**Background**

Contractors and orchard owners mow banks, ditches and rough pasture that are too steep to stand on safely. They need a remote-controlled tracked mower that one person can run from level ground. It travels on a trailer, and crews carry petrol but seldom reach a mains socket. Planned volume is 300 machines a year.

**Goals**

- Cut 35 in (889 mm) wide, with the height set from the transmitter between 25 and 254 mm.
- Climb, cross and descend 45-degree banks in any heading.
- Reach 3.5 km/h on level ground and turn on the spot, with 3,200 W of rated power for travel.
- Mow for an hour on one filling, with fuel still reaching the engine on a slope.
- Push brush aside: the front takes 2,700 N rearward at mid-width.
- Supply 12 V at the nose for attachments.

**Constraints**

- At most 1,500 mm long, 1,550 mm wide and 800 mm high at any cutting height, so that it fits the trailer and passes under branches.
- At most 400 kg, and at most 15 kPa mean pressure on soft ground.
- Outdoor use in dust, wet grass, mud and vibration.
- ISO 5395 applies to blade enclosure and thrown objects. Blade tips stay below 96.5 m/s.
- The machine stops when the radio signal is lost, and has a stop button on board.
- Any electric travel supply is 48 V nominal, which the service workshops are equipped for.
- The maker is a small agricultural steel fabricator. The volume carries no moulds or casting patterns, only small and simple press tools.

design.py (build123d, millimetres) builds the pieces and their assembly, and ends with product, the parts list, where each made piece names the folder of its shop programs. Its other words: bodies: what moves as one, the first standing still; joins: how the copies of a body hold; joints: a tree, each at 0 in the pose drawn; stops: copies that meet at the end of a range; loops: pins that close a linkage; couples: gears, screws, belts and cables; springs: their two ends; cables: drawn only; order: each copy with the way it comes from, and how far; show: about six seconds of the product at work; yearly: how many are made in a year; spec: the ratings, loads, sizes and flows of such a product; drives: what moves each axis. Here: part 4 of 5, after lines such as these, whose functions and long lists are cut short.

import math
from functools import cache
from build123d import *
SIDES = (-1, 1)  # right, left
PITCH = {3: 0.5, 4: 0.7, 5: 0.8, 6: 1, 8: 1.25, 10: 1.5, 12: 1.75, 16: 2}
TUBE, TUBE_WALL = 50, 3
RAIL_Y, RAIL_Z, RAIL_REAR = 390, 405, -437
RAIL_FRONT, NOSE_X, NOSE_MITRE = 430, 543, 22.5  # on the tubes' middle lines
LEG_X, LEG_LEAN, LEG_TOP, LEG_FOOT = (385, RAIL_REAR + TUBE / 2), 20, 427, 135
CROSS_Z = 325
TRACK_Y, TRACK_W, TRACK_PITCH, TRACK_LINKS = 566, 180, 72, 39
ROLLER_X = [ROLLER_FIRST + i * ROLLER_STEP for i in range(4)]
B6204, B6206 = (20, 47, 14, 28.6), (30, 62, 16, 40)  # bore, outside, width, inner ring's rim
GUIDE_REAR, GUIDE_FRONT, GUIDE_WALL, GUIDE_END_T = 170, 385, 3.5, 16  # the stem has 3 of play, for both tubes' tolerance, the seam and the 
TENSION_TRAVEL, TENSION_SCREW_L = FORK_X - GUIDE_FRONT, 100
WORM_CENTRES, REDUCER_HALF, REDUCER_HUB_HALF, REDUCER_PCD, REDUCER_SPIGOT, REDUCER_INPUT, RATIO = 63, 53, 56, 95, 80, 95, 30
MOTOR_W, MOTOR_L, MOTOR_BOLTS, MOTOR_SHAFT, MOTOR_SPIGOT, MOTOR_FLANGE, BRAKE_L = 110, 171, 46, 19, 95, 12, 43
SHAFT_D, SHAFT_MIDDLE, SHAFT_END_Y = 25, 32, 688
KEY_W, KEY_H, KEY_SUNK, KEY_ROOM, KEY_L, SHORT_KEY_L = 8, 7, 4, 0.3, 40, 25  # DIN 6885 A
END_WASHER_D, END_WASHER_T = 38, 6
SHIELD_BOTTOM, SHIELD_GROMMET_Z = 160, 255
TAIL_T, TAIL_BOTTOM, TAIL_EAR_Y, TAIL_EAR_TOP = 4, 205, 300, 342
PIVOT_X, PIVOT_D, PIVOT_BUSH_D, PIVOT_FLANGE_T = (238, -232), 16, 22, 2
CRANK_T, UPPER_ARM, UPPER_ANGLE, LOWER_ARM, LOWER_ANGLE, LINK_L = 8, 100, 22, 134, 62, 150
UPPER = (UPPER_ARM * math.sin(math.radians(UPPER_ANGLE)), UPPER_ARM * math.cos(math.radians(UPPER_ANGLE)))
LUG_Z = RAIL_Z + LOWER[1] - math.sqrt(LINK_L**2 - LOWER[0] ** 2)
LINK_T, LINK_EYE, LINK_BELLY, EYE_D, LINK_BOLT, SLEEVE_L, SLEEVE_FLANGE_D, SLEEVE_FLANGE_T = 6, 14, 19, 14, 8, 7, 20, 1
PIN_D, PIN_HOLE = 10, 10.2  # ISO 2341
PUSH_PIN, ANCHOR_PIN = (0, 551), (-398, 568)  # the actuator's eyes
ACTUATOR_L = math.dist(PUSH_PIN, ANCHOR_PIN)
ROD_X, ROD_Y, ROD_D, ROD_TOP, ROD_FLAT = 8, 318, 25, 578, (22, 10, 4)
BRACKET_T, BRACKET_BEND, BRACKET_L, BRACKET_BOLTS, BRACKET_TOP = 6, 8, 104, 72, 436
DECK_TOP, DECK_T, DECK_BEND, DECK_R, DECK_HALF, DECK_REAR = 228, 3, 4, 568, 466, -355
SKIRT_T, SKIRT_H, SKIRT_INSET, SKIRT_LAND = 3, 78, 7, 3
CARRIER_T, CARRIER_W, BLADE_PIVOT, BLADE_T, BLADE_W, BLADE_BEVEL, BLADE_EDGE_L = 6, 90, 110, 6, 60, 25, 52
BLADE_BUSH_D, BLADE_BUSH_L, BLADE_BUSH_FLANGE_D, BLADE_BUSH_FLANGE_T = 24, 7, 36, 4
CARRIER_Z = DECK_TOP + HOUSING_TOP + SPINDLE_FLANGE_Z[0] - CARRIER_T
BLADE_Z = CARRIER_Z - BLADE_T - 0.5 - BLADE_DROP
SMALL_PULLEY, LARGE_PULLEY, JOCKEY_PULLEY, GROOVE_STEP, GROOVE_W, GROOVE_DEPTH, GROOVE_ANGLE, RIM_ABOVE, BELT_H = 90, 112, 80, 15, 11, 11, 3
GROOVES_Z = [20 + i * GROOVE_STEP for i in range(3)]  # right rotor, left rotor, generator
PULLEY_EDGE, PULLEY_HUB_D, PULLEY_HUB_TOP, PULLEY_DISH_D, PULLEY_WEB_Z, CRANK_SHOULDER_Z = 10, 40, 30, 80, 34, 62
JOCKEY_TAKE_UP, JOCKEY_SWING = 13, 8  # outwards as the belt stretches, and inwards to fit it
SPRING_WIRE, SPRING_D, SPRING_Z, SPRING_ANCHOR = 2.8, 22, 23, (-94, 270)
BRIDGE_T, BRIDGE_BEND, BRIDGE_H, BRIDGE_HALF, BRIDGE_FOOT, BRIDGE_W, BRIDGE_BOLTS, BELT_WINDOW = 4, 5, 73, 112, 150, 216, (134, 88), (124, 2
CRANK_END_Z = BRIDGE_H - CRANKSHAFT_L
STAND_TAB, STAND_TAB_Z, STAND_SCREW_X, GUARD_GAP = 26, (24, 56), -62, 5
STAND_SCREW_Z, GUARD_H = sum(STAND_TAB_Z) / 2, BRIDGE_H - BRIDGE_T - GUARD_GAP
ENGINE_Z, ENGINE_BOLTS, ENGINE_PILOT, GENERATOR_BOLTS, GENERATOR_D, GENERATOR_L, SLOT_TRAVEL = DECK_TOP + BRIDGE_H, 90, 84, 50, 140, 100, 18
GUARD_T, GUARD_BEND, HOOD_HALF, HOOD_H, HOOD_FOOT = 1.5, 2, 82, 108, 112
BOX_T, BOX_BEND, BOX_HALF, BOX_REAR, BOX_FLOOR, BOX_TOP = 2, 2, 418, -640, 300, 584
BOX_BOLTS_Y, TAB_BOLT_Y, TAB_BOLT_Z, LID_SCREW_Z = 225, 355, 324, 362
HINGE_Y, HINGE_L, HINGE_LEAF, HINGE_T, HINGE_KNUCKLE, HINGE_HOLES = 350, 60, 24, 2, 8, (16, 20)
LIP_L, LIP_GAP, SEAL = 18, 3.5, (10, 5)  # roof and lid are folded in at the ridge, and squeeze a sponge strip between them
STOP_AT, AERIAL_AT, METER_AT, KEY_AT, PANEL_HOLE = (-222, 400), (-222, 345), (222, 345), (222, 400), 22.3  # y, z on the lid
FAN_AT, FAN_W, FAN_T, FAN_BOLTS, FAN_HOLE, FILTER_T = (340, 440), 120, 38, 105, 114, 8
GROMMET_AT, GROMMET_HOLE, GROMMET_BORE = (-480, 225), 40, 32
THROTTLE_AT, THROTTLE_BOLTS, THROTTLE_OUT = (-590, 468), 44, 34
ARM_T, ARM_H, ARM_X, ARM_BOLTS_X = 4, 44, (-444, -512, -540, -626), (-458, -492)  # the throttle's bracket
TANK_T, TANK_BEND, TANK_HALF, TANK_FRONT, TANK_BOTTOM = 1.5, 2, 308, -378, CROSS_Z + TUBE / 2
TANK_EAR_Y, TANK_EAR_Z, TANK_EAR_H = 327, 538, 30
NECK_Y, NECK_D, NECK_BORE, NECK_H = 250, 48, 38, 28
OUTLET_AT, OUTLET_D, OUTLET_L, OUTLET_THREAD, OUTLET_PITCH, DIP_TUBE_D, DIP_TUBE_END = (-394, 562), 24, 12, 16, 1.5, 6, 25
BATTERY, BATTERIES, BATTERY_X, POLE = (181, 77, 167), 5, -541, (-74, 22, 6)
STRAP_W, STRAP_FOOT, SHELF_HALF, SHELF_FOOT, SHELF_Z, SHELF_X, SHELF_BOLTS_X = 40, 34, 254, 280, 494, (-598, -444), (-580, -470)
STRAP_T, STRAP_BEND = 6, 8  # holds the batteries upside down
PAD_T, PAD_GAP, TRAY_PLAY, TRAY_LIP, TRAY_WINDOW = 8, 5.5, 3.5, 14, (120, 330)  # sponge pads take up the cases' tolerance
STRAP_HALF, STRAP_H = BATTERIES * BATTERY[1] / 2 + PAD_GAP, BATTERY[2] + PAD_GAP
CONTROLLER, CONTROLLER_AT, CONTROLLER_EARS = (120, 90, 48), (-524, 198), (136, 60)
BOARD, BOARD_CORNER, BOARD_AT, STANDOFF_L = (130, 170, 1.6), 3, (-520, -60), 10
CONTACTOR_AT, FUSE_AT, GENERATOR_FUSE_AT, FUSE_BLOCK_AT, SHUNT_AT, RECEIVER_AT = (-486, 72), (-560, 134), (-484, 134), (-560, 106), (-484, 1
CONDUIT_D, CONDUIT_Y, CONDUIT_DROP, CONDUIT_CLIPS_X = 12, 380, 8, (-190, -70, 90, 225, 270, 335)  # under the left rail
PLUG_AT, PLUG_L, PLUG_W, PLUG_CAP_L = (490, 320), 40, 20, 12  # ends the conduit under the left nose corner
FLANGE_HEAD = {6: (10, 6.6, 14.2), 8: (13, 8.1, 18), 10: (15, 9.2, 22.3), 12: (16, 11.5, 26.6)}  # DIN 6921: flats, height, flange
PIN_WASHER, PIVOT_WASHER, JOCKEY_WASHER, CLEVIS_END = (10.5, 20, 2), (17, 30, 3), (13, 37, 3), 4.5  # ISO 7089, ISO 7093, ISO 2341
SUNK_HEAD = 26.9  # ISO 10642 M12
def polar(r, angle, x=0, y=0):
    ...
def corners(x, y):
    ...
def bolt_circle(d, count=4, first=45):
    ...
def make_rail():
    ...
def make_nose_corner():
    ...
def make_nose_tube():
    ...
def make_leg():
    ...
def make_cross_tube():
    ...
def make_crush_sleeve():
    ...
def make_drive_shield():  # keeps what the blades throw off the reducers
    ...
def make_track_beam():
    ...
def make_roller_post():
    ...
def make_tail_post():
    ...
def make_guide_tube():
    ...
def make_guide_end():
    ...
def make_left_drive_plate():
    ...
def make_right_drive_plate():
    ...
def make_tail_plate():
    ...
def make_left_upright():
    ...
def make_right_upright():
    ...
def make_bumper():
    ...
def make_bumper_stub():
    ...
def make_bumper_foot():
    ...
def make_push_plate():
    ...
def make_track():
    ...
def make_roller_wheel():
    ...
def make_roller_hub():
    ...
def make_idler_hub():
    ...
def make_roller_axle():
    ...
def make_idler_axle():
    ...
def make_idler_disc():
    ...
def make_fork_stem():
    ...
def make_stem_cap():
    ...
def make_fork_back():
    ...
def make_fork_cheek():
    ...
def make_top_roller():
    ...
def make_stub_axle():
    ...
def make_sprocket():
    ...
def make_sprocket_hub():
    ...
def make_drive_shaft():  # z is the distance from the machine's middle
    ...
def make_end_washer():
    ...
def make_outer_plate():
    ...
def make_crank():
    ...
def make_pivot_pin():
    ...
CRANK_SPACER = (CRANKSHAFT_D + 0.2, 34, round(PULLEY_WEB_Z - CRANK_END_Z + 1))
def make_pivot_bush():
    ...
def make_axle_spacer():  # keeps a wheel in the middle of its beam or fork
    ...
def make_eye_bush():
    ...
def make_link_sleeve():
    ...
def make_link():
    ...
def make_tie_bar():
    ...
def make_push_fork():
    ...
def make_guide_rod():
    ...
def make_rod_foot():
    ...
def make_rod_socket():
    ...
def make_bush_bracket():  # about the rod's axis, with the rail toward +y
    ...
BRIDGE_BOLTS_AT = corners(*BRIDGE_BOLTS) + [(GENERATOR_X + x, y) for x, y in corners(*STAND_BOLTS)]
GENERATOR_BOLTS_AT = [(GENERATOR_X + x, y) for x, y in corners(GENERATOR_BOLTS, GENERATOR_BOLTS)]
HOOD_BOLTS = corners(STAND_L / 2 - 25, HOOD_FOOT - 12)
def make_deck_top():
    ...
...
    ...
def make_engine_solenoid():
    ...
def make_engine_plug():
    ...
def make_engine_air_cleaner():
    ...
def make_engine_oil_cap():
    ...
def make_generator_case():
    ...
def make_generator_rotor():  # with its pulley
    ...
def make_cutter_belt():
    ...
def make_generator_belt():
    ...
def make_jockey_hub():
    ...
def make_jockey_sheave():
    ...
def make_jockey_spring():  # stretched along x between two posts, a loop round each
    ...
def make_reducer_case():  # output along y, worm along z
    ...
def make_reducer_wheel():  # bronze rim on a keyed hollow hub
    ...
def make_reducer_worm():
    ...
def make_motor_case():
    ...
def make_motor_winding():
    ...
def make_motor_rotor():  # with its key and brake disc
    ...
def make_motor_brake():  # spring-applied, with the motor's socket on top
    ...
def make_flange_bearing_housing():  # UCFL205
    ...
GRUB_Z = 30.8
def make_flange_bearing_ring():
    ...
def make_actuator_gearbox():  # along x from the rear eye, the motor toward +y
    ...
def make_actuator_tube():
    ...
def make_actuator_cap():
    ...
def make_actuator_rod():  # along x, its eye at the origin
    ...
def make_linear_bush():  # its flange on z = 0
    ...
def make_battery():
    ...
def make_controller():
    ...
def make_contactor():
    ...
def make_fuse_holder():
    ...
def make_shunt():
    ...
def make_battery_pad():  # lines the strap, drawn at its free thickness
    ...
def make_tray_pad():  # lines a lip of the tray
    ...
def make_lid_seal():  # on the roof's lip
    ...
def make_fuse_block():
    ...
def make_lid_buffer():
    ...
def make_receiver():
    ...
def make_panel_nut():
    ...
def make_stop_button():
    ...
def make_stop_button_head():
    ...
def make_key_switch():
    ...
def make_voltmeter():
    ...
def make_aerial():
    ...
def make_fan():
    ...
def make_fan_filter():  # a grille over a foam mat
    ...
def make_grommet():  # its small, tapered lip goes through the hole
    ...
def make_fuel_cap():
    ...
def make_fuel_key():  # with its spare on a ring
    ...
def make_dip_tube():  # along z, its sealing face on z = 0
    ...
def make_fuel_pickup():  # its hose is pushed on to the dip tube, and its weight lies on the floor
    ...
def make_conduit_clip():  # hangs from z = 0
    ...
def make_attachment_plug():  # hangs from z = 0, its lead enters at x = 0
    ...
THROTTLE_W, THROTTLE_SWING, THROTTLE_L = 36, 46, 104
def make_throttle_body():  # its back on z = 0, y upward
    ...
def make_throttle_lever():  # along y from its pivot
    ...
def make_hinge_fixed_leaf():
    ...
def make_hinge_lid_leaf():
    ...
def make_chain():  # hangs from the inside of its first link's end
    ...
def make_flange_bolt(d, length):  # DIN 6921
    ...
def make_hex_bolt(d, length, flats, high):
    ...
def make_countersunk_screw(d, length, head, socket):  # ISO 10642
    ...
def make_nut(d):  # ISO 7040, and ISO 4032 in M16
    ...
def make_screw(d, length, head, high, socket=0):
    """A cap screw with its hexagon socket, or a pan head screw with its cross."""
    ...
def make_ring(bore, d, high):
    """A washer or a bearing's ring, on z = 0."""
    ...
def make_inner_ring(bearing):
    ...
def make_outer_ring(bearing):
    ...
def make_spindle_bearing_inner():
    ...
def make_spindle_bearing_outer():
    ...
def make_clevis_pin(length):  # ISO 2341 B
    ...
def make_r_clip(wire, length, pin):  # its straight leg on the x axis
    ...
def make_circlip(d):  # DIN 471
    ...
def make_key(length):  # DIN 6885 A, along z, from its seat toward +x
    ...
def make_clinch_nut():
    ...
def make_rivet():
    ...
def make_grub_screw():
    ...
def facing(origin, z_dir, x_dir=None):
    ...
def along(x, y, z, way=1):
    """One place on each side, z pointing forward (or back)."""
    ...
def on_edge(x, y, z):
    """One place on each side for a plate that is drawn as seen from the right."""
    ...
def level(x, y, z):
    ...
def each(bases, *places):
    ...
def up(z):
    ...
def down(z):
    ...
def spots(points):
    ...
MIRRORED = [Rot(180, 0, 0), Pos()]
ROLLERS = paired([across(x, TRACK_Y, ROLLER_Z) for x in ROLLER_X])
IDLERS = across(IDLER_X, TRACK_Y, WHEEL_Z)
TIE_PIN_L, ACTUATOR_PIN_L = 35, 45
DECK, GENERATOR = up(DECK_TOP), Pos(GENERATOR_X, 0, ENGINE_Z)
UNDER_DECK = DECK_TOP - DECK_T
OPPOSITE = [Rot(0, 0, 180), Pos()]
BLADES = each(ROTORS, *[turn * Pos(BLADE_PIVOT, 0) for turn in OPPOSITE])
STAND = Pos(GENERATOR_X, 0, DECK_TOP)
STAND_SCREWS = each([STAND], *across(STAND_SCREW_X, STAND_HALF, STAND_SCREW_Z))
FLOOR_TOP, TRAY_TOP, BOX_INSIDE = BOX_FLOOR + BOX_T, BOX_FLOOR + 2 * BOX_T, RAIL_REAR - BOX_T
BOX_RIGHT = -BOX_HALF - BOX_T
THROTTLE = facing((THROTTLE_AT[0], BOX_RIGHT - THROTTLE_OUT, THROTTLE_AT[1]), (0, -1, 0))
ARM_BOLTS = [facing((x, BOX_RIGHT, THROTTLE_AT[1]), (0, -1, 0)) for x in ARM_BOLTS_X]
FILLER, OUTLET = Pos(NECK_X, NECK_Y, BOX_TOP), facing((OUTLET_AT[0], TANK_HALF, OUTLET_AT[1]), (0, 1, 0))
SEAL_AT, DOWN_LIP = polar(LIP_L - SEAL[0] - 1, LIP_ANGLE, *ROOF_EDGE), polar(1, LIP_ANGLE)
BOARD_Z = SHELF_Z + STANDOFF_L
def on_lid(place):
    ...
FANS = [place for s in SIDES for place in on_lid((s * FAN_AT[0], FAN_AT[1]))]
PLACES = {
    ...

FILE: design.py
    "Blade bush": each(BLADES, down(CARRIER_Z - BLADE_BUSH_L)),
    "Blade bolt": each(BLADES, down(CARRIER_Z - BLADE_BUSH_L - BLADE_BUSH_FLANGE_T)),
    "Blade nut": each(BLADES, up(CARRIER_Z + CARRIER_T)),
    "Engine bridge": [DECK],
    "Generator stand": [STAND],
    "Belt guard": each([STAND * up(GUARD_GAP + GUARD_H / 2)], *MIRRORED),
    "Stand cover": [STAND],
    "Stand screw": each(STAND_SCREWS, up(GUARD_T)),
    "Bridge bolt": each(spots(BRIDGE_BOLTS_AT), down(UNDER_DECK)),
    "Bridge nut": each(spots(BRIDGE_BOLTS_AT), up(DECK_TOP + BRIDGE_T)),
    **{f"Engine {part}": [Pos()] for part in ("block", "crankshaft", "shroud", "grille", "valve cover", "muffler", "cage", "starter", "starter neck", "starter cap", "solenoid", "plug", "air cleaner", "oil cap")},
    "Engine screws": [Location(plane) for plane in ENGINE_SCREWS],
    "Engine bolt": each(spots(corners(ENGINE_BOLTS, ENGINE_BOLTS)), down(ENGINE_Z - BRIDGE_T)),
    "Engine pulley": [DECK],
    "Crank spacer": [DECK * up(PULLEY_WEB_Z)],
    "Crankshaft bolt": [DECK * down(PULLEY_WEB_Z - CRANK_SPACER[2] - END_WASHER_T)],
    "Cutter belt": [turn * up(DECK_TOP + z) for turn, z in zip(OPPOSITE, GROOVES_Z)],
    "Generator belt": [up(DECK_TOP + GROOVES_Z[-1])],
    "Generator case": [GENERATOR],
    "Generator rotor": [GENERATOR],
    "Generator bolt": each(spots(GENERATOR_BOLTS_AT), down(ENGINE_Z - BRIDGE_T)),
    "Generator hood": [GENERATOR],
    "Hood bolt": each([GENERATOR * up(GUARD_T)], *spots(HOOD_BOLTS)),

    "Box body": [Pos()],
    "Right box side": on_edge(0, BOX_HALF + BOX_T / 2, 0)[:1],
    "Left box side": on_edge(0, BOX_HALF + BOX_T / 2, 0)[1:],
    "Box bolt": along(RAIL_REAR + TUBE, BOX_BOLTS_Y, CROSS_Z),
    "Box nut": along(BOX_INSIDE, BOX_BOLTS_Y, CROSS_Z, -1),
    "Tab bolt": along(BOX_REAR - TAIL_T, TAB_BOLT_Y, TAB_BOLT_Z, -1),
    "Tab nut": along(BOX_REAR + BOX_T, TAB_BOLT_Y, TAB_BOLT_Z),
    "Lid": [Pos()],
    "Lid screw": along(BOX_REAR - BOX_T, TAB_BOLT_Y, LID_SCREW_Z, -1),
    "Clinch nut": each(spots(FLOOR_BOLTS_AT[:2]), up(TRAY_TOP + STRAP_T)) + each(spots(FLOOR_BOLTS_AT[2:]), up(FLOOR_TOP + BOX_T))
    + along(BOX_REAR + BOX_T, TAB_BOLT_Y, LID_SCREW_Z) + along(BOX_INSIDE, TANK_EAR_Y, TANK_EAR_Z, -1)
    + each(ARM_BOLTS, down(-BOX_T)),
    "Lid buffer": BUFFERS,
    "Lid seal": [facing((SEAL_AT[0], 0, SEAL_AT[1]), (DOWN_LIP[1], 0, -DOWN_LIP[0]), (-DOWN_LIP[0], 0, -DOWN_LIP[1]))],
    "Hinge fixed leaf": HINGES,
    "Hinge lid leaf": each(HINGES, LID_LEAF),
    "Hinge rivet": BOX_RIVETS + LID_RIVETS,
    "Grommet": level(*GROMMET_AT, BOX_FLOOR) + along(LEG_X[1], GROMMET_AT[1], SHIELD_GROMMET_Z),
    "Battery": [Pos(BATTERY_X, (i - (BATTERIES - 1) / 2) * BATTERY[1], TRAY_TOP) for i in range(BATTERIES)],
    "Battery tray": [Pos(BATTERY_X, 0, FLOOR_TOP)],
    "Tray pad": [facing((BATTERY_X + s * (BATTERY[0] / 2 + TRAY_PLAY), 0, FLOOR_TOP + TRAY_LIP), (-s, 0, 0), (0, 0, 1)) for s in SIDES],
    "Battery strap": [Pos(BATTERY_X, 0, TRAY_TOP)],
    "Battery pad": [Pos(BATTERY_X, 0, TRAY_TOP)],
    "Shelf": [up(FLOOR_TOP)],
    "Floor bolt": each(spots(FLOOR_BOLTS_AT), down(BOX_FLOOR)),
    "Motor controller": level(*CONTROLLER_AT, SHELF_TOP),
    "Contactor": [Pos(*CONTACTOR_AT, SHELF_TOP)],
    "Main fuse": [Pos(*FUSE_AT, SHELF_TOP)],
    "Generator fuse": [Pos(*GENERATOR_FUSE_AT, SHELF_TOP)],
    "Shunt": [Pos(*SHUNT_AT, SHELF_TOP)],
    "Fuse block": [Pos(*FUSE_BLOCK_AT, SHELF_TOP)],
    "Shelf screw": each(spots(SHELF_SCREWS_AT), up(SHELF_TOP + 3)),
    "Receiver": [Pos(*RECEIVER_AT, SHELF_TOP)],
    "Standoff": each(spots(STANDOFFS_AT), up(SHELF_Z)),
    "Control board": [Pos(*BOARD_AT, BOARD_Z)],
    "Board screw": each(spots(STANDOFFS_AT), up(BOARD_Z + BOARD[2])),
    "Stop button": on_lid(STOP_AT),
    "Stop button head": on_lid(STOP_AT),
    "Key switch": on_lid(KEY_AT),
    "Voltmeter": on_lid(METER_AT),
    "Aerial": on_lid(AERIAL_AT),
    "Panel nut": each(on_lid(STOP_AT) + on_lid(KEY_AT) + on_lid(METER_AT) + on_lid(AERIAL_AT), down(-BOX_T)),
    "Fan": each(FANS, down(-BOX_T)),
    "Fan filter": FANS,
    "Fan screw": each(each(FANS, *spots(corners(FAN_BOLTS / 2, FAN_BOLTS / 2))), up(FILTER_T)),
    "Conduit clip": [Pos(x, CONDUIT_Y, RAIL_Z - TUBE / 2) for x in CONDUIT_CLIPS_X],
    "Attachment plug": [Pos(*PLUG_AT, RAIL_Z - TUBE / 2) * Rot(0, 0, -2 * NOSE_MITRE)],
    "Throttle bracket": [Pos(0, BOX_RIGHT, THROTTLE_AT[1])],
    "Throttle bracket bolt": each(ARM_BOLTS, up(ARM_T)),
    "Throttle body": [THROTTLE],
    "Throttle lever": [THROTTLE * Rot(0, 0, THROTTLE_SWING)],
    "Throttle screw": each([THROTTLE], *[Pos(s * THROTTLE_BOLTS / 2, 0) * down(-ARM_T) for s in SIDES]),
    "Tank shell": [Pos()],
    "Tank end": on_edge(0, TANK_HALF - TANK_T / 2, 0)[:1],
    "Outlet end": on_edge(0, TANK_HALF - TANK_T / 2, 0)[1:],
    "Tank front": [facing((TANK_FRONT - TANK_T, 0, TANK_MIDDLE), (1, 0, 0))],
    "Tank ear": [facing((RAIL_REAR, s * TANK_EAR_Y, TANK_EAR_Z), (1, 0, 0), (0, s, 0)) for s in SIDES],
    "Tank neck": [FILLER],
    "Tank outlet": [OUTLET],
    "Dip tube": [OUTLET * up(OUTLET_L)],
    "Fuel pick-up": [Pos(OUTLET_AT[0], 0, OUTLET_AT[1])],
    "Tank bolt": along(RAIL_REAR + SKIRT_T, TANK_EAR_Y, TANK_EAR_Z),
    "Fuel cap": [FILLER * up(NECK_H)],
    "Fuel key": [FILLER * up(NECK_H)],
}
PLACES["Wheel bearing outer"], PLACES["Spindle bearing outer"] = PLACES["Wheel bearing inner"], PLACES["Spindle bearing inner"]

BOLTS = {  # DIN 6921, serrated under the head: thread and length. Those in shafts, spindles, cranks and arms go in with thread locker.
    "Bumper bolt": (10, 70), "Roller bolt": (10, 20), "Idler bolt": (10, 25), "Stub bolt": (10, 20), "Reducer bolt": (8, 20), "Shaft bolt": (10, 25), "Sprocket bolt": (10, 25),
    "Outer plate bolt": (8, 25), "Flange bearing bolt": (12, 40), "Link bolt": (LINK_BOLT, 16), "Bracket bolt": (10, 70), "Chain bolt": (8, 20), "Rod bolt": (12, 30), "Foot bolt": (10, 30),
    "Housing bolt": (8, 16), "Spindle bolt": (10, 25), "Carrier bolt": (10, 16), "Bridge bolt": (8, 20), "Engine bolt": (8, 25), "Generator bolt": (8, 20),
    "Hood bolt": (6, 10), "Cover screw": (6, 10), "Hatch bolt": (6, 12), "Stand screw": (6, 12), "Jockey bolt": (10, 40), "Jockey pivot bolt": (12, 35),
    "Box bolt": (8, 65), "Tab bolt": (8, 20), "Lid screw": (6, 12), "Floor bolt": (6, 16), "Throttle screw": (6, 16), "Tank bolt": (6, 12), "Throttle bracket bolt": (6, 12),
}
NUTS = {"Bumper nut": 10, "Flange bearing nut": 12, "Bracket nut": 10, "Chain nut": 8, "Foot nut": 10, "Blade nut": 12, "Bridge nut": 8, "Box nut": 8, "Tab nut": 8, "Outer plate nut": 8, "Jockey nut": 12}


def placed(name, piece):
    return [place * piece for place in PLACES[name]]


def bolts(name):
    return placed(name, make_flange_bolt(*BOLTS[name]))


def nuts(name):
    return placed(name, make_nut(NUTS[name]))


if __name__ == "__main__":
    assembly = Compound(children=[
        *placed("Nose tube", make_nose_tube()),  # Nose tube
        *placed("Nose corner", make_nose_corner()),  # Nose corner
        *placed("Rail", make_rail()),  # Rail
        *placed("Leg", make_leg()),  # Leg
        *placed("Cross tube", make_cross_tube()),  # Cross tube
        *placed("Crush sleeve", make_crush_sleeve()),  # Crush sleeve
        *placed("Drive shield", make_drive_shield()),  # Drive shield
        *placed("Track beam", make_track_beam()),  # Track beam
        *placed("Roller post", make_roller_post()),  # Roller post
        *placed("Tail post", make_tail_post()),  # Tail post
        *placed("Guide tube", make_guide_tube()),  # Guide tube
        *placed("Guide end", make_guide_end()),  # Guide end
        *placed("Right drive plate", make_right_drive_plate()),  # Right drive plate
        *placed("Left drive plate", make_left_drive_plate()),  # Left drive plate
        *placed("Tail plate", make_tail_plate()),  # Tail plate
        *placed("Right upright", make_right_upright()),  # Right upright
        *placed("Left upright", make_left_upright()),  # Left upright
        *placed("Bumper", make_bumper()),  # Bumper
        *placed("Bumper stub", make_bumper_stub()),  # Bumper stub
        *placed("Bumper foot", make_bumper_foot()),  # Bumper foot
        *placed("Push plate", make_push_plate()),  # Push plate
        *bolts("Bumper bolt"),  # Bumper bolt
        *nuts("Bumper nut"),  # Bumper nut
        *placed("Track", make_track()),  # Track
        *placed("Roller hub", make_roller_hub()),  # Roller hub
        *placed("Roller wheel", make_roller_wheel()),  # Roller wheel
        *placed("Roller axle", make_roller_axle()),  # Roller axle
        *bolts("Roller bolt"),  # Roller bolt
        *placed("Idler hub", make_idler_hub()),  # Idler hub
        *placed("Idler disc", make_idler_disc()),  # Idler disc
        *placed("Idler axle", make_idler_axle()),  # Idler axle
        *bolts("Idler bolt"),  # Idler bolt
        *placed("Axle spacer", make_axle_spacer()),  # Axle spacer
        *placed("Fork stem", make_fork_stem()),  # Fork stem
        *placed("Stem cap", make_stem_cap()),  # Stem cap
        *placed("Fork back", make_fork_back()),  # Fork back
        *placed("Fork cheek", make_fork_cheek()),  # Fork cheek
        *placed("Tension screw", make_hex_bolt(16, TENSION_SCREW_L, 24, 10)),  # Tension screw
        *placed("Tension lock nut", make_nut(16)),  # Tension lock nut
        *placed("Top roller", make_top_roller()),  # Top roller
        *placed("Stub axle", make_stub_axle()),  # Stub axle
        *bolts("Stub bolt"),  # Stub bolt
        *placed("Stub circlip", make_circlip(B6204[0])),  # Stub circlip
        *placed("Wheel bearing inner", make_inner_ring(B6204)),  # Wheel bearing inner
        *placed("Wheel bearing outer", make_outer_ring(B6204)),  # Wheel bearing outer

        *placed("Reducer case", make_reducer_case()),  # Reducer case
        *placed("Reducer wheel", make_reducer_wheel()),  # Reducer wheel
        *placed("Reducer worm", make_reducer_worm()),  # Reducer worm
        *bolts("Reducer bolt"),  # Reducer bolt
        *placed("Motor case", make_motor_case()),  # Motor case
        *placed("Motor winding", make_motor_winding()),  # Motor winding
        *placed("Motor rotor", make_motor_rotor()),  # Motor rotor
        *placed("Motor brake", make_motor_brake()),  # Motor brake
        *placed("Motor screw", make_screw(8, 25, 13, 8, 6)),  # Motor screw
        *placed("Drive shaft", make_drive_shaft()),  # Drive shaft
        *placed("Shaft key", make_key(KEY_L)),  # Shaft key
        *placed("Shaft washer", make_end_washer()),  # Shaft washer
        *bolts("Shaft bolt"),  # Shaft bolt
        *placed("Sprocket hub", make_sprocket_hub()),  # Sprocket hub
        *placed("Sprocket", make_sprocket()),  # Sprocket
        *bolts("Sprocket bolt"),  # Sprocket bolt
        *placed("Sprocket circlip", make_circlip(SHAFT_D)),  # Sprocket circlip
        *placed("Outer plate", make_outer_plate()),  # Outer plate
        *bolts("Outer plate bolt"),  # Outer plate bolt
        *nuts("Outer plate nut"),  # Outer plate nut
        *placed("Flange bearing housing", make_flange_bearing_housing()),  # Flange bearing housing
        *placed("Flange bearing ring", make_flange_bearing_ring()),  # Flange bearing ring
        *placed("Grub screw", make_grub_screw()),  # Grub screw
        *bolts("Flange bearing bolt"),  # Flange bearing bolt
        *nuts("Flange bearing nut"),  # Flange bearing nut
        *placed("Pivot bush", make_pivot_bush()),  # Pivot bush
        *placed("Crank", make_crank()),  # Crank
        *placed("Pivot pin", make_pivot_pin()),  # Pivot pin
        *placed("Pivot washer", make_ring(*PIVOT_WASHER)),  # Pivot washer
        *placed("Pivot clip", make_r_clip(4, 78, PIVOT_D)),  # Pivot clip
        *placed("Eye bush", make_eye_bush()),  # Eye bush
        *placed("Link", make_link()),  # Link
        *placed("Link sleeve", make_link_sleeve()),  # Link sleeve
        *bolts("Link bolt"),  # Link bolt
        *placed("Tie bar", make_tie_bar()),  # Tie bar
        *placed("Push fork", make_push_fork()),  # Push fork
        *placed("Tie pin", make_clevis_pin(TIE_PIN_L)),  # Tie pin
        *placed("Tie washer", make_ring(*PIN_WASHER)),  # Tie washer
        *placed("Tie clip", make_r_clip(2.5, 45, PIN_D)),  # Tie clip
        *placed("Actuator pin", make_clevis_pin(ACTUATOR_PIN_L)),  # Actuator pin
        *placed("Actuator washer", make_ring(*PIN_WASHER)),  # Actuator washer
        *placed("Actuator clip", make_r_clip(2.5, 45, PIN_D)),  # Actuator clip
        *placed("Actuator gearbox", make_actuator_gearbox()),  # Actuator gearbox
        *placed("Actuator tube", make_actuator_tube()),  # Actuator tube
        *placed("Actuator cap", make_actuator_cap()),  # Actuator cap
        *placed("Actuator rod", make_actuator_rod()),  # Actuator rod
        *placed("Bush bracket", make_bush_bracket()),  # Bush bracket
        *placed("Linear bush", make_linear_bush()),  # Linear bush
        *placed("Bush screw", make_screw(5, 10, 8.5, 5, 4)),  # Bush screw
        *bolts("Bracket bolt"),  # Bracket bolt
        *nuts("Bracket nut"),  # Bracket nut
        *placed("Deck top", make_deck_top()),  # Deck top
        *placed("Skirt", make_skirt()),  # Skirt
        *placed("Chain band", make_chain_band()),  # Chain band
        *placed("Rear band", make_rear_band()),  # Rear band
        *placed("Deck rib", make_deck_rib()),  # Deck rib
        *placed("Belt hatch", make_belt_hatch()),  # Belt hatch
        *bolts("Hatch bolt"),  # Hatch bolt
        *placed("Hatch clinch nut", make_clinch_nut()),  # Hatch clinch nut
        *placed("Belt fence", make_belt_fence()),  # Belt fence
        *placed("Belt cover", make_belt_cover()),  # Belt cover
        *bolts("Cover screw"),  # Cover screw
        *placed("Deck clinch nut", make_clinch_nut()),  # Deck clinch nut
        *placed("Deck lug", make_deck_lug()),  # Deck lug
        *placed("Guard chain", make_chain()),  # Guard chain
        *bolts("Chain bolt"),  # Chain bolt
        *nuts("Chain nut"),  # Chain nut
        *placed("Rod foot", make_rod_foot()),  # Rod foot
        *placed("Rod socket", make_rod_socket()),  # Rod socket
        *placed("Guide rod", make_guide_rod()),  # Guide rod
        *bolts("Rod bolt"),  # Rod bolt
        *bolts("Foot bolt"),  # Foot bolt
        *nuts("Foot nut"),  # Foot nut
        *placed("Spindle housing", make_spindle_housing()),  # Spindle housing
        *bolts("Housing bolt"),  # Housing bolt
        *placed("Spindle", make_spindle()),  # Spindle
        *placed("Spindle bearing inner", make_spindle_bearing_inner()),  # Spindle bearing inner
        *placed("Spindle bearing outer", make_spindle_bearing_outer()),  # Spindle bearing outer
        *placed("Spindle spacer", make_spindle_spacer()),  # Spindle spacer
        *placed("Spindle key", make_key(SHORT_KEY_L)),  # Spindle key
        *placed("Spindle pulley", make_spindle_pulley()),  # Spindle pulley
        *placed("Pulley washer", make_end_washer()),  # Pulley washer
        *bolts("Spindle bolt"),  # Spindle bolt
        *placed("Jockey sheave", make_jockey_sheave()),  # Jockey sheave
        *placed("Jockey hub", make_jockey_hub()),  # Jockey hub
        *placed("Jockey spacer", make_jockey_spacer()),  # Jockey spacer
        *bolts("Jockey bolt"),  # Jockey bolt
        *placed("Jockey washer", make_ring(*JOCKEY_WASHER)),  # Jockey washer
        *placed("Jockey arm", make_jockey_arm()),  # Jockey arm
        *placed("Jockey bush", make_jockey_bush()),  # Jockey bush
        *bolts("Jockey pivot bolt"),  # Jockey pivot bolt
        *nuts("Jockey nut"),  # Jockey nut
        *placed("Spring post", make_spring_post()),  # Spring post
        *placed("Jockey spring", make_jockey_spring()),  # Jockey spring
        *placed("Blade carrier", make_blade_carrier()),  # Blade carrier
        *bolts("Carrier bolt"),  # Carrier bolt
        *placed("Blade", make_blade()),  # Blade
        *placed("Blade bush", make_blade_bush()),  # Blade bush
        *placed("Blade bolt", make_countersunk_screw(12, 35, SUNK_HEAD, 8)),  # Blade bolt
        *nuts("Blade nut"),  # Blade nut
        *placed("Engine bridge", make_engine_bridge()),  # Engine bridge
        *placed("Generator stand", make_generator_stand()),  # Generator stand
        *placed("Belt guard", make_belt_guard()),  # Belt guard
        *placed("Stand cover", make_stand_cover()),  # Stand cover
        *bolts("Stand screw"),  # Stand screw
        *bolts("Bridge bolt"),  # Bridge bolt
        *nuts("Bridge nut"),  # Bridge nut
        *placed("Engine block", make_engine_block()),  # Engine block
        *placed("Engine crankshaft", make_engine_crankshaft()),  # Engine crankshaft
        *placed("Engine shroud", make_engine_shroud()),  # Engine shroud
        *placed("Engine grille", make_engine_grille()),  # Engine grille
        *placed("Engine valve cover", make_engine_valve_cover()),  # Engine valve cover
        *placed("Engine muffler", make_engine_muffler()),  # Engine muffler
        *placed("Engine cage", make_engine_cage()),  # Engine cage
        *placed("Engine starter", make_engine_starter()),  # Engine starter
        *placed("Engine starter neck", make_engine_starter_neck()),  # Engine starter neck
        *placed("Engine starter cap", make_engine_starter_cap()),  # Engine starter cap
        *placed("Engine solenoid", make_engine_solenoid()),  # Engine solenoid
        *placed("Engine plug", make_engine_plug()),  # Engine plug
        *placed("Engine air cleaner", make_engine_air_cleaner()),  # Engine air cleaner
        *placed("Engine oil cap", make_engine_oil_cap()),  # Engine oil cap
        *placed("Engine screws", make_engine_screws()),  # Engine screws
        *bolts("Engine bolt"),  # Engine bolt
        *placed("Engine pulley", make_engine_pulley()),  # Engine pulley
        *placed("Crank spacer", make_crank_spacer()),  # Crank spacer
        *placed("Crankshaft bolt", make_hex_bolt(11.1, 31.8, 15.9, 7.1)),  # Crankshaft bolt
        *placed("Cutter belt", make_cutter_belt()),  # Cutter belt
        *placed("Generator belt", make_generator_belt()),  # Generator belt
        *placed("Generator case", make_generator_case()),  # Generator case
        *placed("Generator rotor", make_generator_rotor()),  # Generator rotor
        *bolts("Generator bolt"),  # Generator bolt
        *placed("Generator hood", make_generator_hood()),  # Generator hood
        *bolts("Hood bolt"),  # Hood bolt
        *placed("Box body", make_box_body()),  # Box body
        *placed("Right box side", make_right_box_side()),  # Right box side
        *placed("Left box side", make_left_box_side()),  # Left box side
        *bolts("Box bolt"),  # Box bolt
        *nuts("Box nut"),  # Box nut
        *bolts("Tab bolt"),  # Tab bolt
        *nuts("Tab nut"),  # Tab nut
        *placed("Lid", make_lid()),  # Lid
        *bolts("Lid screw"),  # Lid screw
        *placed("Clinch nut", make_clinch_nut()),  # Clinch nut
        *placed("Lid buffer", make_lid_buffer()),  # Lid buffer
        *placed("Lid seal", make_lid_seal()),  # Lid seal
        *placed("Hinge fixed leaf", make_hinge_fixed_leaf()),  # Hinge fixed leaf
        *placed("Hinge lid leaf", make_hinge_lid_leaf()),  # Hinge lid leaf
        *placed("Hinge rivet", make_rivet()),  # Hinge rivet
        *placed("Grommet", make_grommet()),  # Grommet
        *placed("Battery", make_battery()),  # Battery
        *placed("Battery tray", make_battery_tray()),  # Battery tray
        *placed("Tray pad", make_tray_pad()),  # Tray pad
        *placed("Battery strap", make_battery_strap()),  # Battery strap
        *placed("Battery pad", make_battery_pad()),  # Battery pad
        *placed("Shelf", make_shelf()),  # Shelf
        *bolts("Floor bolt"),  # Floor bolt
        *placed("Motor controller", make_controller()),  # Motor controller
        *placed("Contactor", make_contactor()),  # Contactor
        *placed("Main fuse", make_fuse_holder()),  # Main fuse
        *placed("Generator fuse", make_fuse_holder()),  # Generator fuse
        *placed("Shunt", make_shunt()),  # Shunt
        *placed("Fuse block", make_fuse_block()),  # Fuse block
        *placed("Shelf screw", make_screw(4.2, 9.5, 8, 3.5)),  # Shelf screw
        *placed("Receiver", make_receiver()),  # Receiver
        *placed("Standoff", make_ring(3, 4.2, STANDOFF_L)),  # Standoff
        *placed("Control board", make_control_board()),  # Control board
        *placed("Board screw", make_screw(3, 6, 5.6, 2.4)),  # Board screw
        *placed("Stop button", make_stop_button()),  # Stop button
        *placed("Stop button head", make_stop_button_head()),  # Stop button head
        *placed("Key switch", make_key_switch()),  # Key switch
        *placed("Voltmeter", make_voltmeter()),  # Voltmeter
        *placed("Aerial", make_aerial()),  # Aerial
        *placed("Panel nut", make_panel_nut()),  # Panel nut
        *placed("Fan", make_fan()),  # Fan
        *placed("Fan filter", make_fan_filter()),  # Fan filter
        *placed("Fan screw", make_screw(4.8, 19, 9.5, 3.7)),  # Fan screw
        *placed("Conduit clip", make_conduit_clip()),  # Conduit clip
        *placed("Attachment plug", make_attachment_plug()),  # Attachment plug
        *placed("Throttle bracket", make_throttle_bracket()),  # Throttle bracket
        *bolts("Throttle bracket bolt"),  # Throttle bracket bolt
        *placed("Throttle body", make_throttle_body()),  # Throttle body
        *placed("Throttle lever", make_throttle_lever()),  # Throttle lever
        *bolts("Throttle screw"),  # Throttle screw
        *placed("Tank shell", make_tank_shell()),  # Tank shell
        *placed("Tank end", make_tank_end()),  # Tank end
        *placed("Outlet end", make_outlet_end()),  # Outlet end
        *placed("Tank front", make_tank_front()),  # Tank front
        *placed("Tank ear", make_tank_ear()),  # Tank ear
        *placed("Tank neck", make_tank_neck()),  # Tank neck
        *placed("Tank outlet", make_tank_outlet()),  # Tank outlet
        *placed("Dip tube", make_dip_tube()),  # Dip tube
        *placed("Fuel pick-up", make_fuel_pickup()),  # Fuel pick-up
        *bolts("Tank bolt"),  # Tank bolt
        *placed("Fuel cap", make_fuel_cap()),  # Fuel cap
        *placed("Fuel key", make_fuel_key()),  # Fuel key
    ])


# ---------------------------------------------------------------- the product

SIDE_NAME = {-1: "right", 1: "left"}
FORWARD, BACK, ABOVE, BELOW, ACROSS = [1, 0, 0], [-1, 0, 0], [0, 0, 1], [0, 0, -1], [0, 1, 0]


def every(*names):
    return [f"{name}-{i + 1}" for name in names for i in range(len(PLACES[name]))]


def share(k, of, *names):
    """The k-th of so many equal shares of each piece's copies."""
    return [copy for name in names for size in [len(PLACES[name]) // of] for copy in every(name)[k * size:(k + 1) * size]]


def side(s, *names):
    return share(SIDES.index(s), 2, *names)


def one(s, name):
    return side(s, name)[0]


def place_of(copy):
    name, number = copy.rsplit("-", 1)
    return PLACES[name][int(number) - 1]


def origin(copy):
    return [round(v, 3) for v in place_of(copy).position]


def made(material, finish, *names):
    return {name: {"folder": name.lower().replace(" ", "_"), "material": material, "finish": finish} for name in names}


def standard(name, *names, **more):
    return {piece: {"bought": name, **more} for piece in names}


def unit(name, **parts):
    """A bought unit; each part is material, finish, grams and its threads."""
    return {piece.replace("_", " "): {"bought": name, "material": material, "finish": finish, "grams": grams, **({"threads": threads} if threads else {})}
            for piece, (material, finish, grams, *threads) in parts.items()}


def thread(d, start, end, male=False, pitch=None):
    return {"male": male, "d": d, "pitch": pitch or PITCH[d], "from": list(start), "to": list(end)}


def flange_bolt(d, length):
    flats, high, flange = FLANGE_HEAD[d]
    volume = math.pi * d * d / 4 * length + 0.87 * flats**2 * high + 0.1 * flange**2 * d
    return {"bought": f"hex flange bolt M{d} x {length}, class 8.8, serrated, zinc plated, DIN 6921", "material": "steel, class 8.8", "finish": "zinc steel", "grams": round(0.0078 * volume),
            "threads": [thread(d, (0, 0, min(-2 * PITCH[d], 2 * d + 6 - length) if length > 40 else -2 * PITCH[d]), (0, 0, -length), True)]}


BLACK, ZINC, YELLOW_ZINC, BRIGHT = "#1b1b1d paint", "zinc steel", "#b8923c zinc steel", "bright steel"
BLACK_PLASTIC = "#18181a plastic"
ENGINE = "vertical-shaft petrol engine 608 cc OHV, 12 kW net at 3600 rpm, 1 x 3-5/32 in shaft, 12 V starter motor and charging coil, fuel pump and filter"
REDUCER = f"worm gearbox NMRV063, {RATIO}:1, hollow shaft 25"
MOTOR = "brushless motor 48 V 1600 W 2800 rpm, Hall sensors, spring-applied brake 12 V 12 W"
ACTUATOR = "electric linear actuator 12 V, 3000 N, 8 mm/s, stroke 150, self-locking, with settable end switches and a 10 k feedback potentiometer"
R_CLIP = {"material": "spring steel", "finish": ZINC, "flexible": True}
PANEL_THREAD = thread(22, (0, 0, -1), (0, 0, -14), True, 1)
CIRCLIP = {"material": "spring steel", "finish": "blackened spring steel", "grams": 2}
BELT = {"material": "rubber", "finish": "black rubber"}

PIECES = {
    **made("mild steel S235", BLACK, "Nose tube", "Nose corner", "Rail", "Leg", "Cross tube", "Track beam", "Roller post", "Tail post", "Guide tube", "Guide end", "Right drive plate",
           "Left drive plate", "Tail plate", "Right upright", "Left upright", "Bumper", "Bumper stub", "Bumper foot", "Push plate", "Idler hub", "Idler disc", "Fork stem", "Stem cap",
           "Fork back", "Fork cheek", "Outer plate", "Crank", "Link", "Tie bar", "Push fork", "Bush bracket", "Deck top", "Skirt", "Chain band", "Rear band", "Deck lug", "Rod foot",
           "Rod socket", "Deck rib", "Jockey arm", "Spring post", "Crush sleeve", "Engine bridge", "Generator stand", "Throttle bracket", "Tank ear", "Tank neck", "Tank outlet",
           "Battery strap"),
    **made("steel DC01", BLACK, "Drive shield", "Belt fence", "Belt cover", "Belt hatch", "Belt guard", "Stand cover", "Generator hood", "Box body", "Right box side", "Left box side", "Lid",
           "Battery tray", "Shelf", "Tank shell", "Tank end", "Outlet end", "Tank front"),
    **made("steel DC01", YELLOW_ZINC, "Roller wheel"),
    **made("mild steel S235", YELLOW_ZINC, "Roller hub"),
    **made("mild steel S235", ZINC, "Axle spacer", "Jockey spacer", "Crank spacer"),
    **dict.fromkeys(("Shaft washer", "Pulley washer"), made("wear steel 450 HB", "blackened steel", "Shaft washer")["Shaft washer"]),
    **made("steel C45", ZINC, "Roller axle", "Idler axle", "Stub axle", "Sprocket hub", "Spindle", "Spindle housing", "Spindle spacer", "Spindle pulley", "Engine pulley"),
    **made("steel C45", "blackened steel", "Blade bush"),
    **made("alloy steel 42CrMo4", ZINC, "Drive shaft"),
    **made("steel C45", YELLOW_ZINC, "Pivot pin"),
    **made("hardened shaft steel", "chrome", "Guide rod"),
    **made("wear steel 450 HB", BLACK, "Sprocket", "Blade carrier", "Blade"),
    **made("phosphor bronze", "phosphor bronze", "Pivot bush", "Eye bush", "Link sleeve", "Jockey bush"),
    **made("PA6", "#e6e1c8 plastic", "Top roller"),
    **made("FR4", "green plastic", "Control board"),

    **{name: flange_bolt(*size) for name, size in BOLTS.items()},
    **{name: {"bought": f"ISO7040 M{d}"} for name, d in NUTS.items()},
    **standard(f"ISO4017 M16x{TENSION_SCREW_L}", "Tension screw"),
    **standard("ISO4032 M16", "Tension lock nut"),
    **standard("ISO4762 M8x25", "Motor screw"),
    **standard("ISO4762 M5x10", "Bush screw"),
    **standard("ISO10642 M12x35", "Blade bolt"),
    **standard("ISO4026 M6x5", "Grub screw"),
    **standard("ISO7045 M3x6", "Board screw"),
    **standard("TAPPING 4.2x9.5", "Shelf screw"),
    **standard("TAPPING 4.8x19", "Fan screw"),
    **standard("ISO7089 M16", "Pivot washer"),
    **standard("ISO7089 M10", "Tie washer", "Actuator washer"),
    **standard("large washer 13 x 37 x 3, ISO 7093", "Jockey washer", material="steel", finish=ZINC, grams=22),
    **standard("CLINCH M6", "Clinch nut", "Deck clinch nut", "Hatch clinch nut"),
    **standard(f"STANDOFF M3x{STANDOFF_L}", "Standoff"),
    **standard(f"RIVET 4x{HINGE_T + BOX_T}", "Hinge rivet"),
    **standard("round-ended key 8 x 7 x 40, DIN 6885", "Shaft key", material="steel C45", finish=BRIGHT, grams=17),
    **standard("round-ended key 8 x 7 x 25, DIN 6885", "Spindle key", material="steel C45", finish=BRIGHT, grams=10),
    **standard("external circlip 20, DIN 471", "Stub circlip", **CIRCLIP),
    **standard("external circlip 25, DIN 471", "Sprocket circlip", **CIRCLIP),
    **standard("clevis pin 10 x 35 with cross hole, ISO 2341 B", "Tie pin", material="free-cutting steel", finish=ZINC, grams=26),
    **standard("clevis pin 10 x 45 with cross hole, ISO 2341 B", "Actuator pin", material="free-cutting steel", finish=ZINC, grams=32),
    **standard("R-clip 2.5 x 45 on a 10 mm pin, zinc-plated", "Tie clip", "Actuator clip", grams=4, **R_CLIP),
    **standard("R-clip 4 x 78 on a 16 mm pin, zinc-plated", "Pivot clip", grams=17, **R_CLIP),
    **unit("panel nut M22 x 1, 25 across flats", Panel_nut=("brass", "nickel", 4.5, thread(22, (0, 0, 0), (0, 0, 3), pitch=1))),
    **standard("V-belt XPA 832", "Cutter belt", grams=88, **BELT),
    **standard("V-belt XPA 850", "Generator belt", grams=90, **BELT),
    **standard(f"extension spring {SPRING_WIRE} x {SPRING_D} x 115 free, 3 N/mm, 60 N initial tension, zinc-plated", "Jockey spring", material="spring steel", finish=ZINC, grams=90),
    **unit(f"SPA jockey pulley {JOCKEY_PULLEY} with sealed ball bearing, bore 10", Jockey_sheave=("steel", ZINC, 210), Jockey_hub=("bearing steel 100Cr6", BRIGHT, 30)),
    **unit("hex bolt 7/16-20 UNF x 1 1/4, grade 5", Crankshaft_bolt=("steel", ZINC, 36, thread(11.1, (0, 0, -2.5), (0, 0, -31.8), True, 1.27))),
    **unit("link chain DIN5685-C 6 x 42, 3 links, zinc-plated", Guard_chain=("mild steel", ZINC, 78)),
    **unit(f"rubber track {TRACK_W} x {TRACK_PITCH} x {TRACK_LINKS} with steel cores and cords", Track=("rubber", "#29292b rubber", 22000)),
    **unit("ball bearing 6204-2RS, 20 x 47 x 14", Wheel_bearing_inner=("bearing steel 100Cr6", BRIGHT, 35), Wheel_bearing_outer=("bearing steel 100Cr6", BRIGHT, 70)),
    **unit("ball bearing 6206-2RS C3, 30 x 62 x 16", Spindle_bearing_inner=("bearing steel 100Cr6", BRIGHT, 65), Spindle_bearing_outer=("bearing steel 100Cr6", BRIGHT, 135)),
    **unit("two-bolt flange bearing UCFL205 with grease nipple", Flange_bearing_housing=("cast iron", "#23282a paint", 535),
           Flange_bearing_ring=("bearing steel 100Cr6", BRIGHT, 95, thread(6, (16.85, 0, GRUB_Z), (SHAFT_D / 2, 0, GRUB_Z)))),
    **unit("round-flange plain linear bush 25 x 40 x 59, steel shell with PTFE-bronze liner and wipers", Linear_bush=("steel and bronze", "ground steel", 400)),
    **unit(REDUCER, Reducer_wheel=("bronze and steel", "phosphor bronze", 2000), Reducer_worm=("case-hardening steel", BRIGHT, 700),
           Reducer_case=("aluminium", "#8f959c paint", 3500, *[thread(8, (x, s * REDUCER_HALF, z), (x, s * (REDUCER_HALF - 16), z)) for x, z in bolt_circle(REDUCER_PCD) for s in SIDES],
                         *[thread(8, (WORM_CENTRES + x, y, REDUCER_INPUT), (WORM_CENTRES + x, y, REDUCER_INPUT - MOTOR_FLANGE)) for x, y in corners(MOTOR_BOLTS, MOTOR_BOLTS)])),
    **unit(MOTOR, Motor_case=("aluminium", BLACK, 2050), Motor_winding=("electrical steel and copper", "copper", 3400), Motor_rotor=("steel", BRIGHT, 2600), Motor_brake=("steel", BLACK, 1300)),
    **unit(ACTUATOR, Actuator_gearbox=("aluminium and zinc", "#0e0e12 paint", 1700), Actuator_tube=("aluminium", "aluminium", 300), Actuator_cap=("PA6", BLACK_PLASTIC, 50),
           Actuator_rod=("stainless steel", "aluminium", 600)),
    **unit(ENGINE, Engine_block=("aluminium", "#3a3b3d paint", 15000, *[thread(8, (x, y, ENGINE_Z), (x, y, ENGINE_Z + 22)) for x, y in corners(ENGINE_BOLTS, ENGINE_BOLTS)]),
           Engine_crankshaft=("steel and cast iron", BRIGHT, 12000, thread(11.1, (0, 0, DECK_TOP + CRANK_END_Z), (0, 0, DECK_TOP + CRANK_END_Z + 32), pitch=1.27)),
           Engine_shroud=("PP", BLACK_PLASTIC, 1300), Engine_grille=("PP", BLACK_PLASTIC, 200), Engine_valve_cover=("aluminium", "#b9bcc0 paint", 350), Engine_muffler=("steel", BLACK, 2200),
           Engine_cage=("steel", BLACK, 400), Engine_starter=("steel", BLACK, 2100), Engine_starter_neck=("aluminium", "#5d5a58 paint", 300),
           Engine_screws=("steel", ZINC, 2.6), Engine_starter_cap=("PP", BLACK_PLASTIC, 80), Engine_solenoid=("steel", ZINC, 200),
           Engine_plug=("PA6", "#3fae3a plastic", 10), Engine_air_cleaner=("PP", BLACK_PLASTIC, 800), Engine_oil_cap=("PA6", BLACK_PLASTIC, 40)),
    **unit("permanent-magnet generator 54.6 V 3 kW at 4500 rpm, with SPA pulley and a regulator that limits the charge by a shunt", Generator_rotor=("steel", BRIGHT, 3300),
           Generator_case=("aluminium and copper", "aluminium", 4200, *[thread(8, (x, y, 0), (x, y, 18)) for x, y in corners(GENERATOR_BOLTS, GENERATOR_BOLTS)])),
    **unit("sealed lead-acid battery 12 V 20 Ah, 181 x 77 x 167", Battery=("lead and ABS", BLACK_PLASTIC, 5600)),
    **unit("brushless motor controller 48 V 60 A peak, with regeneration limit", Motor_controller=("aluminium", "aluminium", 650)),
    **unit("DC contactor 48 V 150 A, 12 V coil", Contactor=("PA6", BLACK_PLASTIC, 280)),
    **unit("MIDI fuse 125 A 58 V in its holder", Main_fuse=("PA6", BLACK_PLASTIC, 70)),
    **unit("MIDI fuse 70 A 58 V in its holder", Generator_fuse=("PA6", BLACK_PLASTIC, 70)),
    **unit("current shunt 150 A 75 mV on its base", Shunt=("brass and manganin", "brass", 90)),
    **unit("two-way blade fuse block, 20 A and 2 A, 58 V", Fuse_block=("PA6", BLACK_PLASTIC, 30)),
    **unit("push-in rubber buffer 20 x 20, for a 6 mm hole", Lid_buffer=("rubber", "black rubber", 8)),
    **unit(f"self-adhesive EPDM sponge strip {SEAL[0]} x {SEAL[1]}, {2 * BOX_HALF} long", Lid_seal=("foam", "black rubber", 8)),
    **unit(f"self-adhesive EPDM sponge strip {SEAL[0]} x {SEAL[1]}, {2 * STRAP_HALF:g} long", Tray_pad=("foam", "black rubber", 4)),
    **unit(f"self-adhesive EPDM sponge strip {STRAP_W} x {PAD_T}", Battery_pad=("foam", "black rubber", 35)),
    **unit(f"self-adhesive cable-tie mount with its tie, for a conduit of {CONDUIT_D}", Conduit_clip=("PA6", BLACK_PLASTIC, 2)),
    **unit("sealed two-pole plug 12 V 25 A, keyed, with its blanking cap and self-adhesive mount", Attachment_plug=("PA6", BLACK_PLASTIC, 18)),
    **unit("radio receiver 2.4 GHz, 8 channels, 5 V", Receiver=("ABS", BLACK_PLASTIC, 15)),
    **unit("sealed emergency stop switch M22, mushroom head, 2 NC, 5 A", Stop_button=("PA6", "#e0b818 plastic", 55, PANEL_THREAD), Stop_button_head=("PA6", "#c0281e plastic", 12)),
    **unit("key switch 22 mm, 2 positions, 12 V 20 A", Key_switch=("PA6 and zinc", "chrome", 70, PANEL_THREAD)),
    **unit("panel voltmeter 22 mm, 5 to 60 V", Voltmeter=("PC", BLACK_PLASTIC, 20, PANEL_THREAD)),
    **unit("puck antenna 2.4 GHz, for a 22 mm hole, with coaxial lead", Aerial=("ABS and brass", BLACK_PLASTIC, 35, PANEL_THREAD)),
    **unit(f"axial fan {FAN_W} x {FAN_W} x {FAN_T}, 12 V 9 W, IP55", Fan=("PBT-GF30", BLACK_PLASTIC, 260)),
    **unit(f"fan grille {FAN_W} x {FAN_W} with washable filter mat", Fan_filter=("PP", BLACK_PLASTIC, 45)),
    **unit("open cable grommet, bore 32, groove 40 x 2", Grommet=("rubber", "black rubber", 8)),
    **unit("butt hinge 60 x 48 x 2", Hinge_fixed_leaf=("steel", BLACK, 35), Hinge_lid_leaf=("steel", BLACK, 25)),
    **unit(f"dip tube {DIP_TUBE_D} with M16 x 1.5 fitting, sealing ring and hose barb", Dip_tube=("brass", "brass", 75, thread(OUTLET_THREAD, (0, 0, -1), (0, 0, 1 - OUTLET_L), True, OUTLET_PITCH))),
    **standard("weighted fuel pick-up: FKM hose 5.5 x 9 with brass strainer", "Fuel pick-up", material="rubber FKM", finish="black rubber", grams=50),
    **unit("locking fuel cap M48 x 2, vented through an anti-spill valve", Fuel_cap=("aluminium", "#1f7fc4 paint", 90, thread(NECK_D, (0, 0, -10), (0, 0, 0), pitch=NECK_PITCH)), Fuel_key=("steel and PA6", BLACK_PLASTIC, 12)),
    **unit("throttle control with T-handle and friction pivot", Throttle_lever=("steel and PP", BLACK_PLASTIC, 60),
           Throttle_body=("PA6", BLACK_PLASTIC, 120, *[thread(6, (s * THROTTLE_BOLTS / 2, 0, 0), (s * THROTTLE_BOLTS / 2, 0, 14)) for s in SIDES])),
}
PIECES["Guide end"]["threads"] = [thread(16, (0, 0, 0), (0, 0, GUIDE_END_T))]
PIECES["Tank outlet"]["threads"] = [thread(OUTLET_THREAD, (0, 0, 0), (0, 0, OUTLET_L), pitch=OUTLET_PITCH)]
for name in ("Chain bolt", "Link bolt"):
    PIECES[name]["finish"] = YELLOW_ZINC
for name in ("Bracket bolt", "Foot bolt"):
    PIECES[name]["finish"] = "blackened steel"

BODIES, JOINS, JOINTS, LOOPS, COUPLES, SPRINGS, DRIVES = {"frame": ["Nose tube-1"]}, [], [], [], [], [], []


def join(kind, first, *others):
    JOINS.extend([first, other, kind] for other in others)


def joint(name, kind, on, copies, at, axis, **more):
    BODIES[name] = copies
    JOINTS.append({"name": name, "type": kind, "on": on, "moves": name, "at": at, "axis": axis, **more})


def bearings(k):
    """The inner and the outer rings of the k-th wheel."""
    wheels = len(PLACES["Wheel bearing inner"]) // 2
    return share(k, wheels, "Wheel bearing inner"), share(k, wheels, "Wheel bearing outer")


def spacers(k):
    return share(k, len(PLACES["Axle spacer"]) // 2, "Axle spacer")


def actuator_stroke(cut):
    """How far the actuators stand out from their drawn length at this cutting height."""
    drop = RAIL_Z - LUG_Z - (cut - BLADE_Z)
    swing = math.degrees(math.acos((LOWER_ARM**2 + drop**2 - LINK_L**2) / (2 * LOWER_ARM * drop))) - LOWER_ANGLE
    x, z = polar(UPPER_ARM, 90 - UPPER_ANGLE - swing)
    return round(math.dist((PUSH_PIN[0] + x - UPPER[0], PUSH_PIN[1] + z - UPPER[1]), ANCHOR_PIN) - ACTUATOR_L, 1)


ENGINE_PARTS = [name for name, piece in PIECES.items() if piece.get("bought") == ENGINE]
ACTUATOR_CASE = ("Actuator gearbox", "Actuator tube", "Actuator cap")
ROLLERS_A_SIDE, BACKED_OFF, UNSCREWED = len(ROLLER_X), -360 * TENSION_TRAVEL / PITCH[16], -360 * BOLTS["Lid screw"][1] / PITCH[6]
FIRST_TOP_ROLLER = len(ROLLERS) + len(IDLERS)  # among the wheels

joint("deck", "slide", "frame", every(
    "Deck top", "Skirt", "Chain band", "Rear band", "Belt fence", "Belt cover", "Cover screw", "Deck clinch nut", "Deck lug", "Guard chain", "Chain bolt", "Chain nut", "Rod foot", "Guide rod",
    "Rod bolt", "Foot bolt", "Foot nut", "Spindle housing", "Housing bolt", "Spindle bearing outer", "Jockey washer", "Jockey bush", "Jockey pivot bolt", "Jockey nut", "Jockey spring",
    "Deck rib", "Belt hatch", "Hatch bolt", "Hatch clinch nut", "Rod socket", "Engine bridge", "Generator stand", "Belt guard", "Stand cover", "Stand screw",
    "Bridge bolt", "Bridge nut", "Engine bolt", "Cutter belt", "Generator belt", "Generator case", "Generator bolt", "Generator hood", "Hood bolt",
    *[name for name in ENGINE_PARTS if name != "Engine crankshaft"]) + every("Link sleeve", "Link bolt")[1::2] + every("Spring post")[::2], [ROD_X, ROD_Y, BRACKET_TOP], ABOVE)
joint("crankshaft", "hinge", "deck", every("Engine crankshaft", "Engine pulley", "Crank spacer", "Crankshaft bolt") + ["Pulley washer-3"], [0, 0, ENGINE_Z], BELOW)
joint("generator", "hinge", "deck", ["Generator rotor-1"], origin("Generator rotor-1"), BELOW)

for s, name in SIDE_NAME.items():
    joint(f"{name} cutter", "hinge", "deck", side(s, "Spindle", "Spindle bearing inner", "Spindle spacer", "Spindle key", "Spindle pulley", "Spindle bolt", "Blade carrier", "Carrier bolt", "Blade bush",
                                                  "Blade bolt", "Blade nut") + [every("Pulley washer")[SIDES.index(s)]], origin(one(s, "Spindle")), BELOW)
    anchor, ear = side(s, "Spring post")
    joint(f"{name} jockey arm", "hinge", "deck", side(s, "Jockey arm", "Jockey hub", "Jockey spacer", "Jockey bolt") + [ear], origin(one(s, "Jockey arm")), ABOVE, range=[-JOCKEY_TAKE_UP, JOCKEY_SWING])
    joint(f"{name} jockey", "hinge", f"{name} jockey arm", side(s, "Jockey sheave"), origin(one(s, "Jockey sheave")), BELOW)
    SPRINGS.append({"copy": one(s, "Jockey spring"), "from": ["deck", [*origin(anchor)[:2], DECK_TOP + SPRING_Z]], "to": [f"{name} jockey arm", [*origin(ear)[:2], DECK_TOP + SPRING_Z]]})
    join("weld", "Deck top-1", anchor)
    join("weld", one(s, "Jockey arm"), ear)
    join("weld", *side(s, "Rod foot", "Rod socket"))
    join("glue", *side(s, "Rod socket", "Guide rod"))  # retaining compound
    for k, blade in enumerate(side(s, "Blade")):
        joint(f"{name} blade {k + 1}", "hinge", f"{name} cutter", [blade], origin(blade), BELOW, slack=True)
    COUPLES += [{"follows": f"{name} {wheel}", "drive": "crankshaft", "between": [one(s, pulley), "Engine pulley-1"], "belt": one(s, "Cutter belt")}
                for wheel, pulley in (("cutter", "Spindle pulley"), ("jockey", "Jockey sheave"))]
    join("press", *side(s, "Spindle", "Spindle bearing inner")[:2])
    join("press", one(s, "Belt fence"), *share(SIDES.index(s), 4, "Deck clinch nut"))
joint("throttle", "hinge", "frame", ["Throttle lever-1"], origin("Throttle lever-1"), ACROSS, range=[0, 2 * THROTTLE_SWING], holds_by=["Throttle body-1", "Throttle lever-1"])
for s, name in SIDE_NAME.items():
    joint(f"{name} lid screw", "screw", "frame", side(s, "Lid screw"), origin(one(s, "Lid screw")), FORWARD, pitch=PITCH[6], range=[UNSCREWED, 0], comes_out=True)
joint("lid", "hinge", "frame", every("Lid", "Hinge lid leaf", "Stop button", "Stop button head", "Key switch", "Voltmeter", "Aerial", "Panel nut", "Lid buffer", "Fan", "Fan filter", "Fan screw")
      + share(1, 2, "Hinge rivet"), origin("Hinge lid leaf-1"), ACROSS, range=[0, LID_OPEN], after={f"{name} lid screw": UNSCREWED for name in SIDE_NAME.values()}, holds_by="hand")
COUPLES.append({"follows": "generator", "drive": "crankshaft", "between": ["Generator rotor-1", "Engine pulley-1"], "belt": "Generator belt-1"})
DRIVES.append({"joint": "crankshaft", "by": ["Engine block-1", "Engine crankshaft-1"], "rated": 32, "peak": 36, "speed": 3600 * 6})

join("weld", "Nose tube-1", *every("Nose corner"), *every("Crush sleeve")[:4])
join("weld", "Cross tube-1", "Drive shield-1", *every("Crush sleeve")[8:])
join("weld", "Deck top-1", *every("Skirt", "Chain band", "Rear band", "Deck rib", "Belt fence", "Deck lug"))
join("weld", "Generator stand-1", *every("Belt guard"))
join("weld", "Bumper-1", *every("Bumper stub", "Push plate"))
join("weld", "Box body-1", *every("Right box side", "Left box side", "Battery tray"))
join("weld", "Tank shell-1", *every("Tank end", "Outlet end", "Tank front", "Tank neck"))
join("weld", "Tank front-1", *every("Tank end", "Outlet end"))
join("weld", "Tank end-1", "Tank ear-1")
join("weld", "Outlet end-1", "Tank ear-2", "Tank outlet-1")
join("press", "Dip tube-1", "Fuel pick-up-1")
join("press", "Generator stand-1", *every("Deck clinch nut")[4:])  # clinch nuts and standoffs hold by the sheet that flows into their groove
join("press", "Deck top-1", *every("Hatch clinch nut"))
join("press", "Battery strap-1", *every("Clinch nut")[:2])
join("press", "Shelf-1", *every("Clinch nut")[2:6], *every("Standoff"))
join("press", "Box body-1", *every("Clinch nut")[6:10])
join("press", "Right box side-1", *every("Clinch nut")[10:])
join("glue", "Shelf-1", "Receiver-1")  # on double-sided foam tape
join("glue", "Box body-1", "Lid seal-1")
join("glue", "Battery strap-1", "Battery pad-1")
join("glue", "Battery tray-1", *every("Tray pad"))
join("glue", "Rail-2", *every("Conduit clip"))
join("glue", "Nose corner-2", "Attachment plug-1")
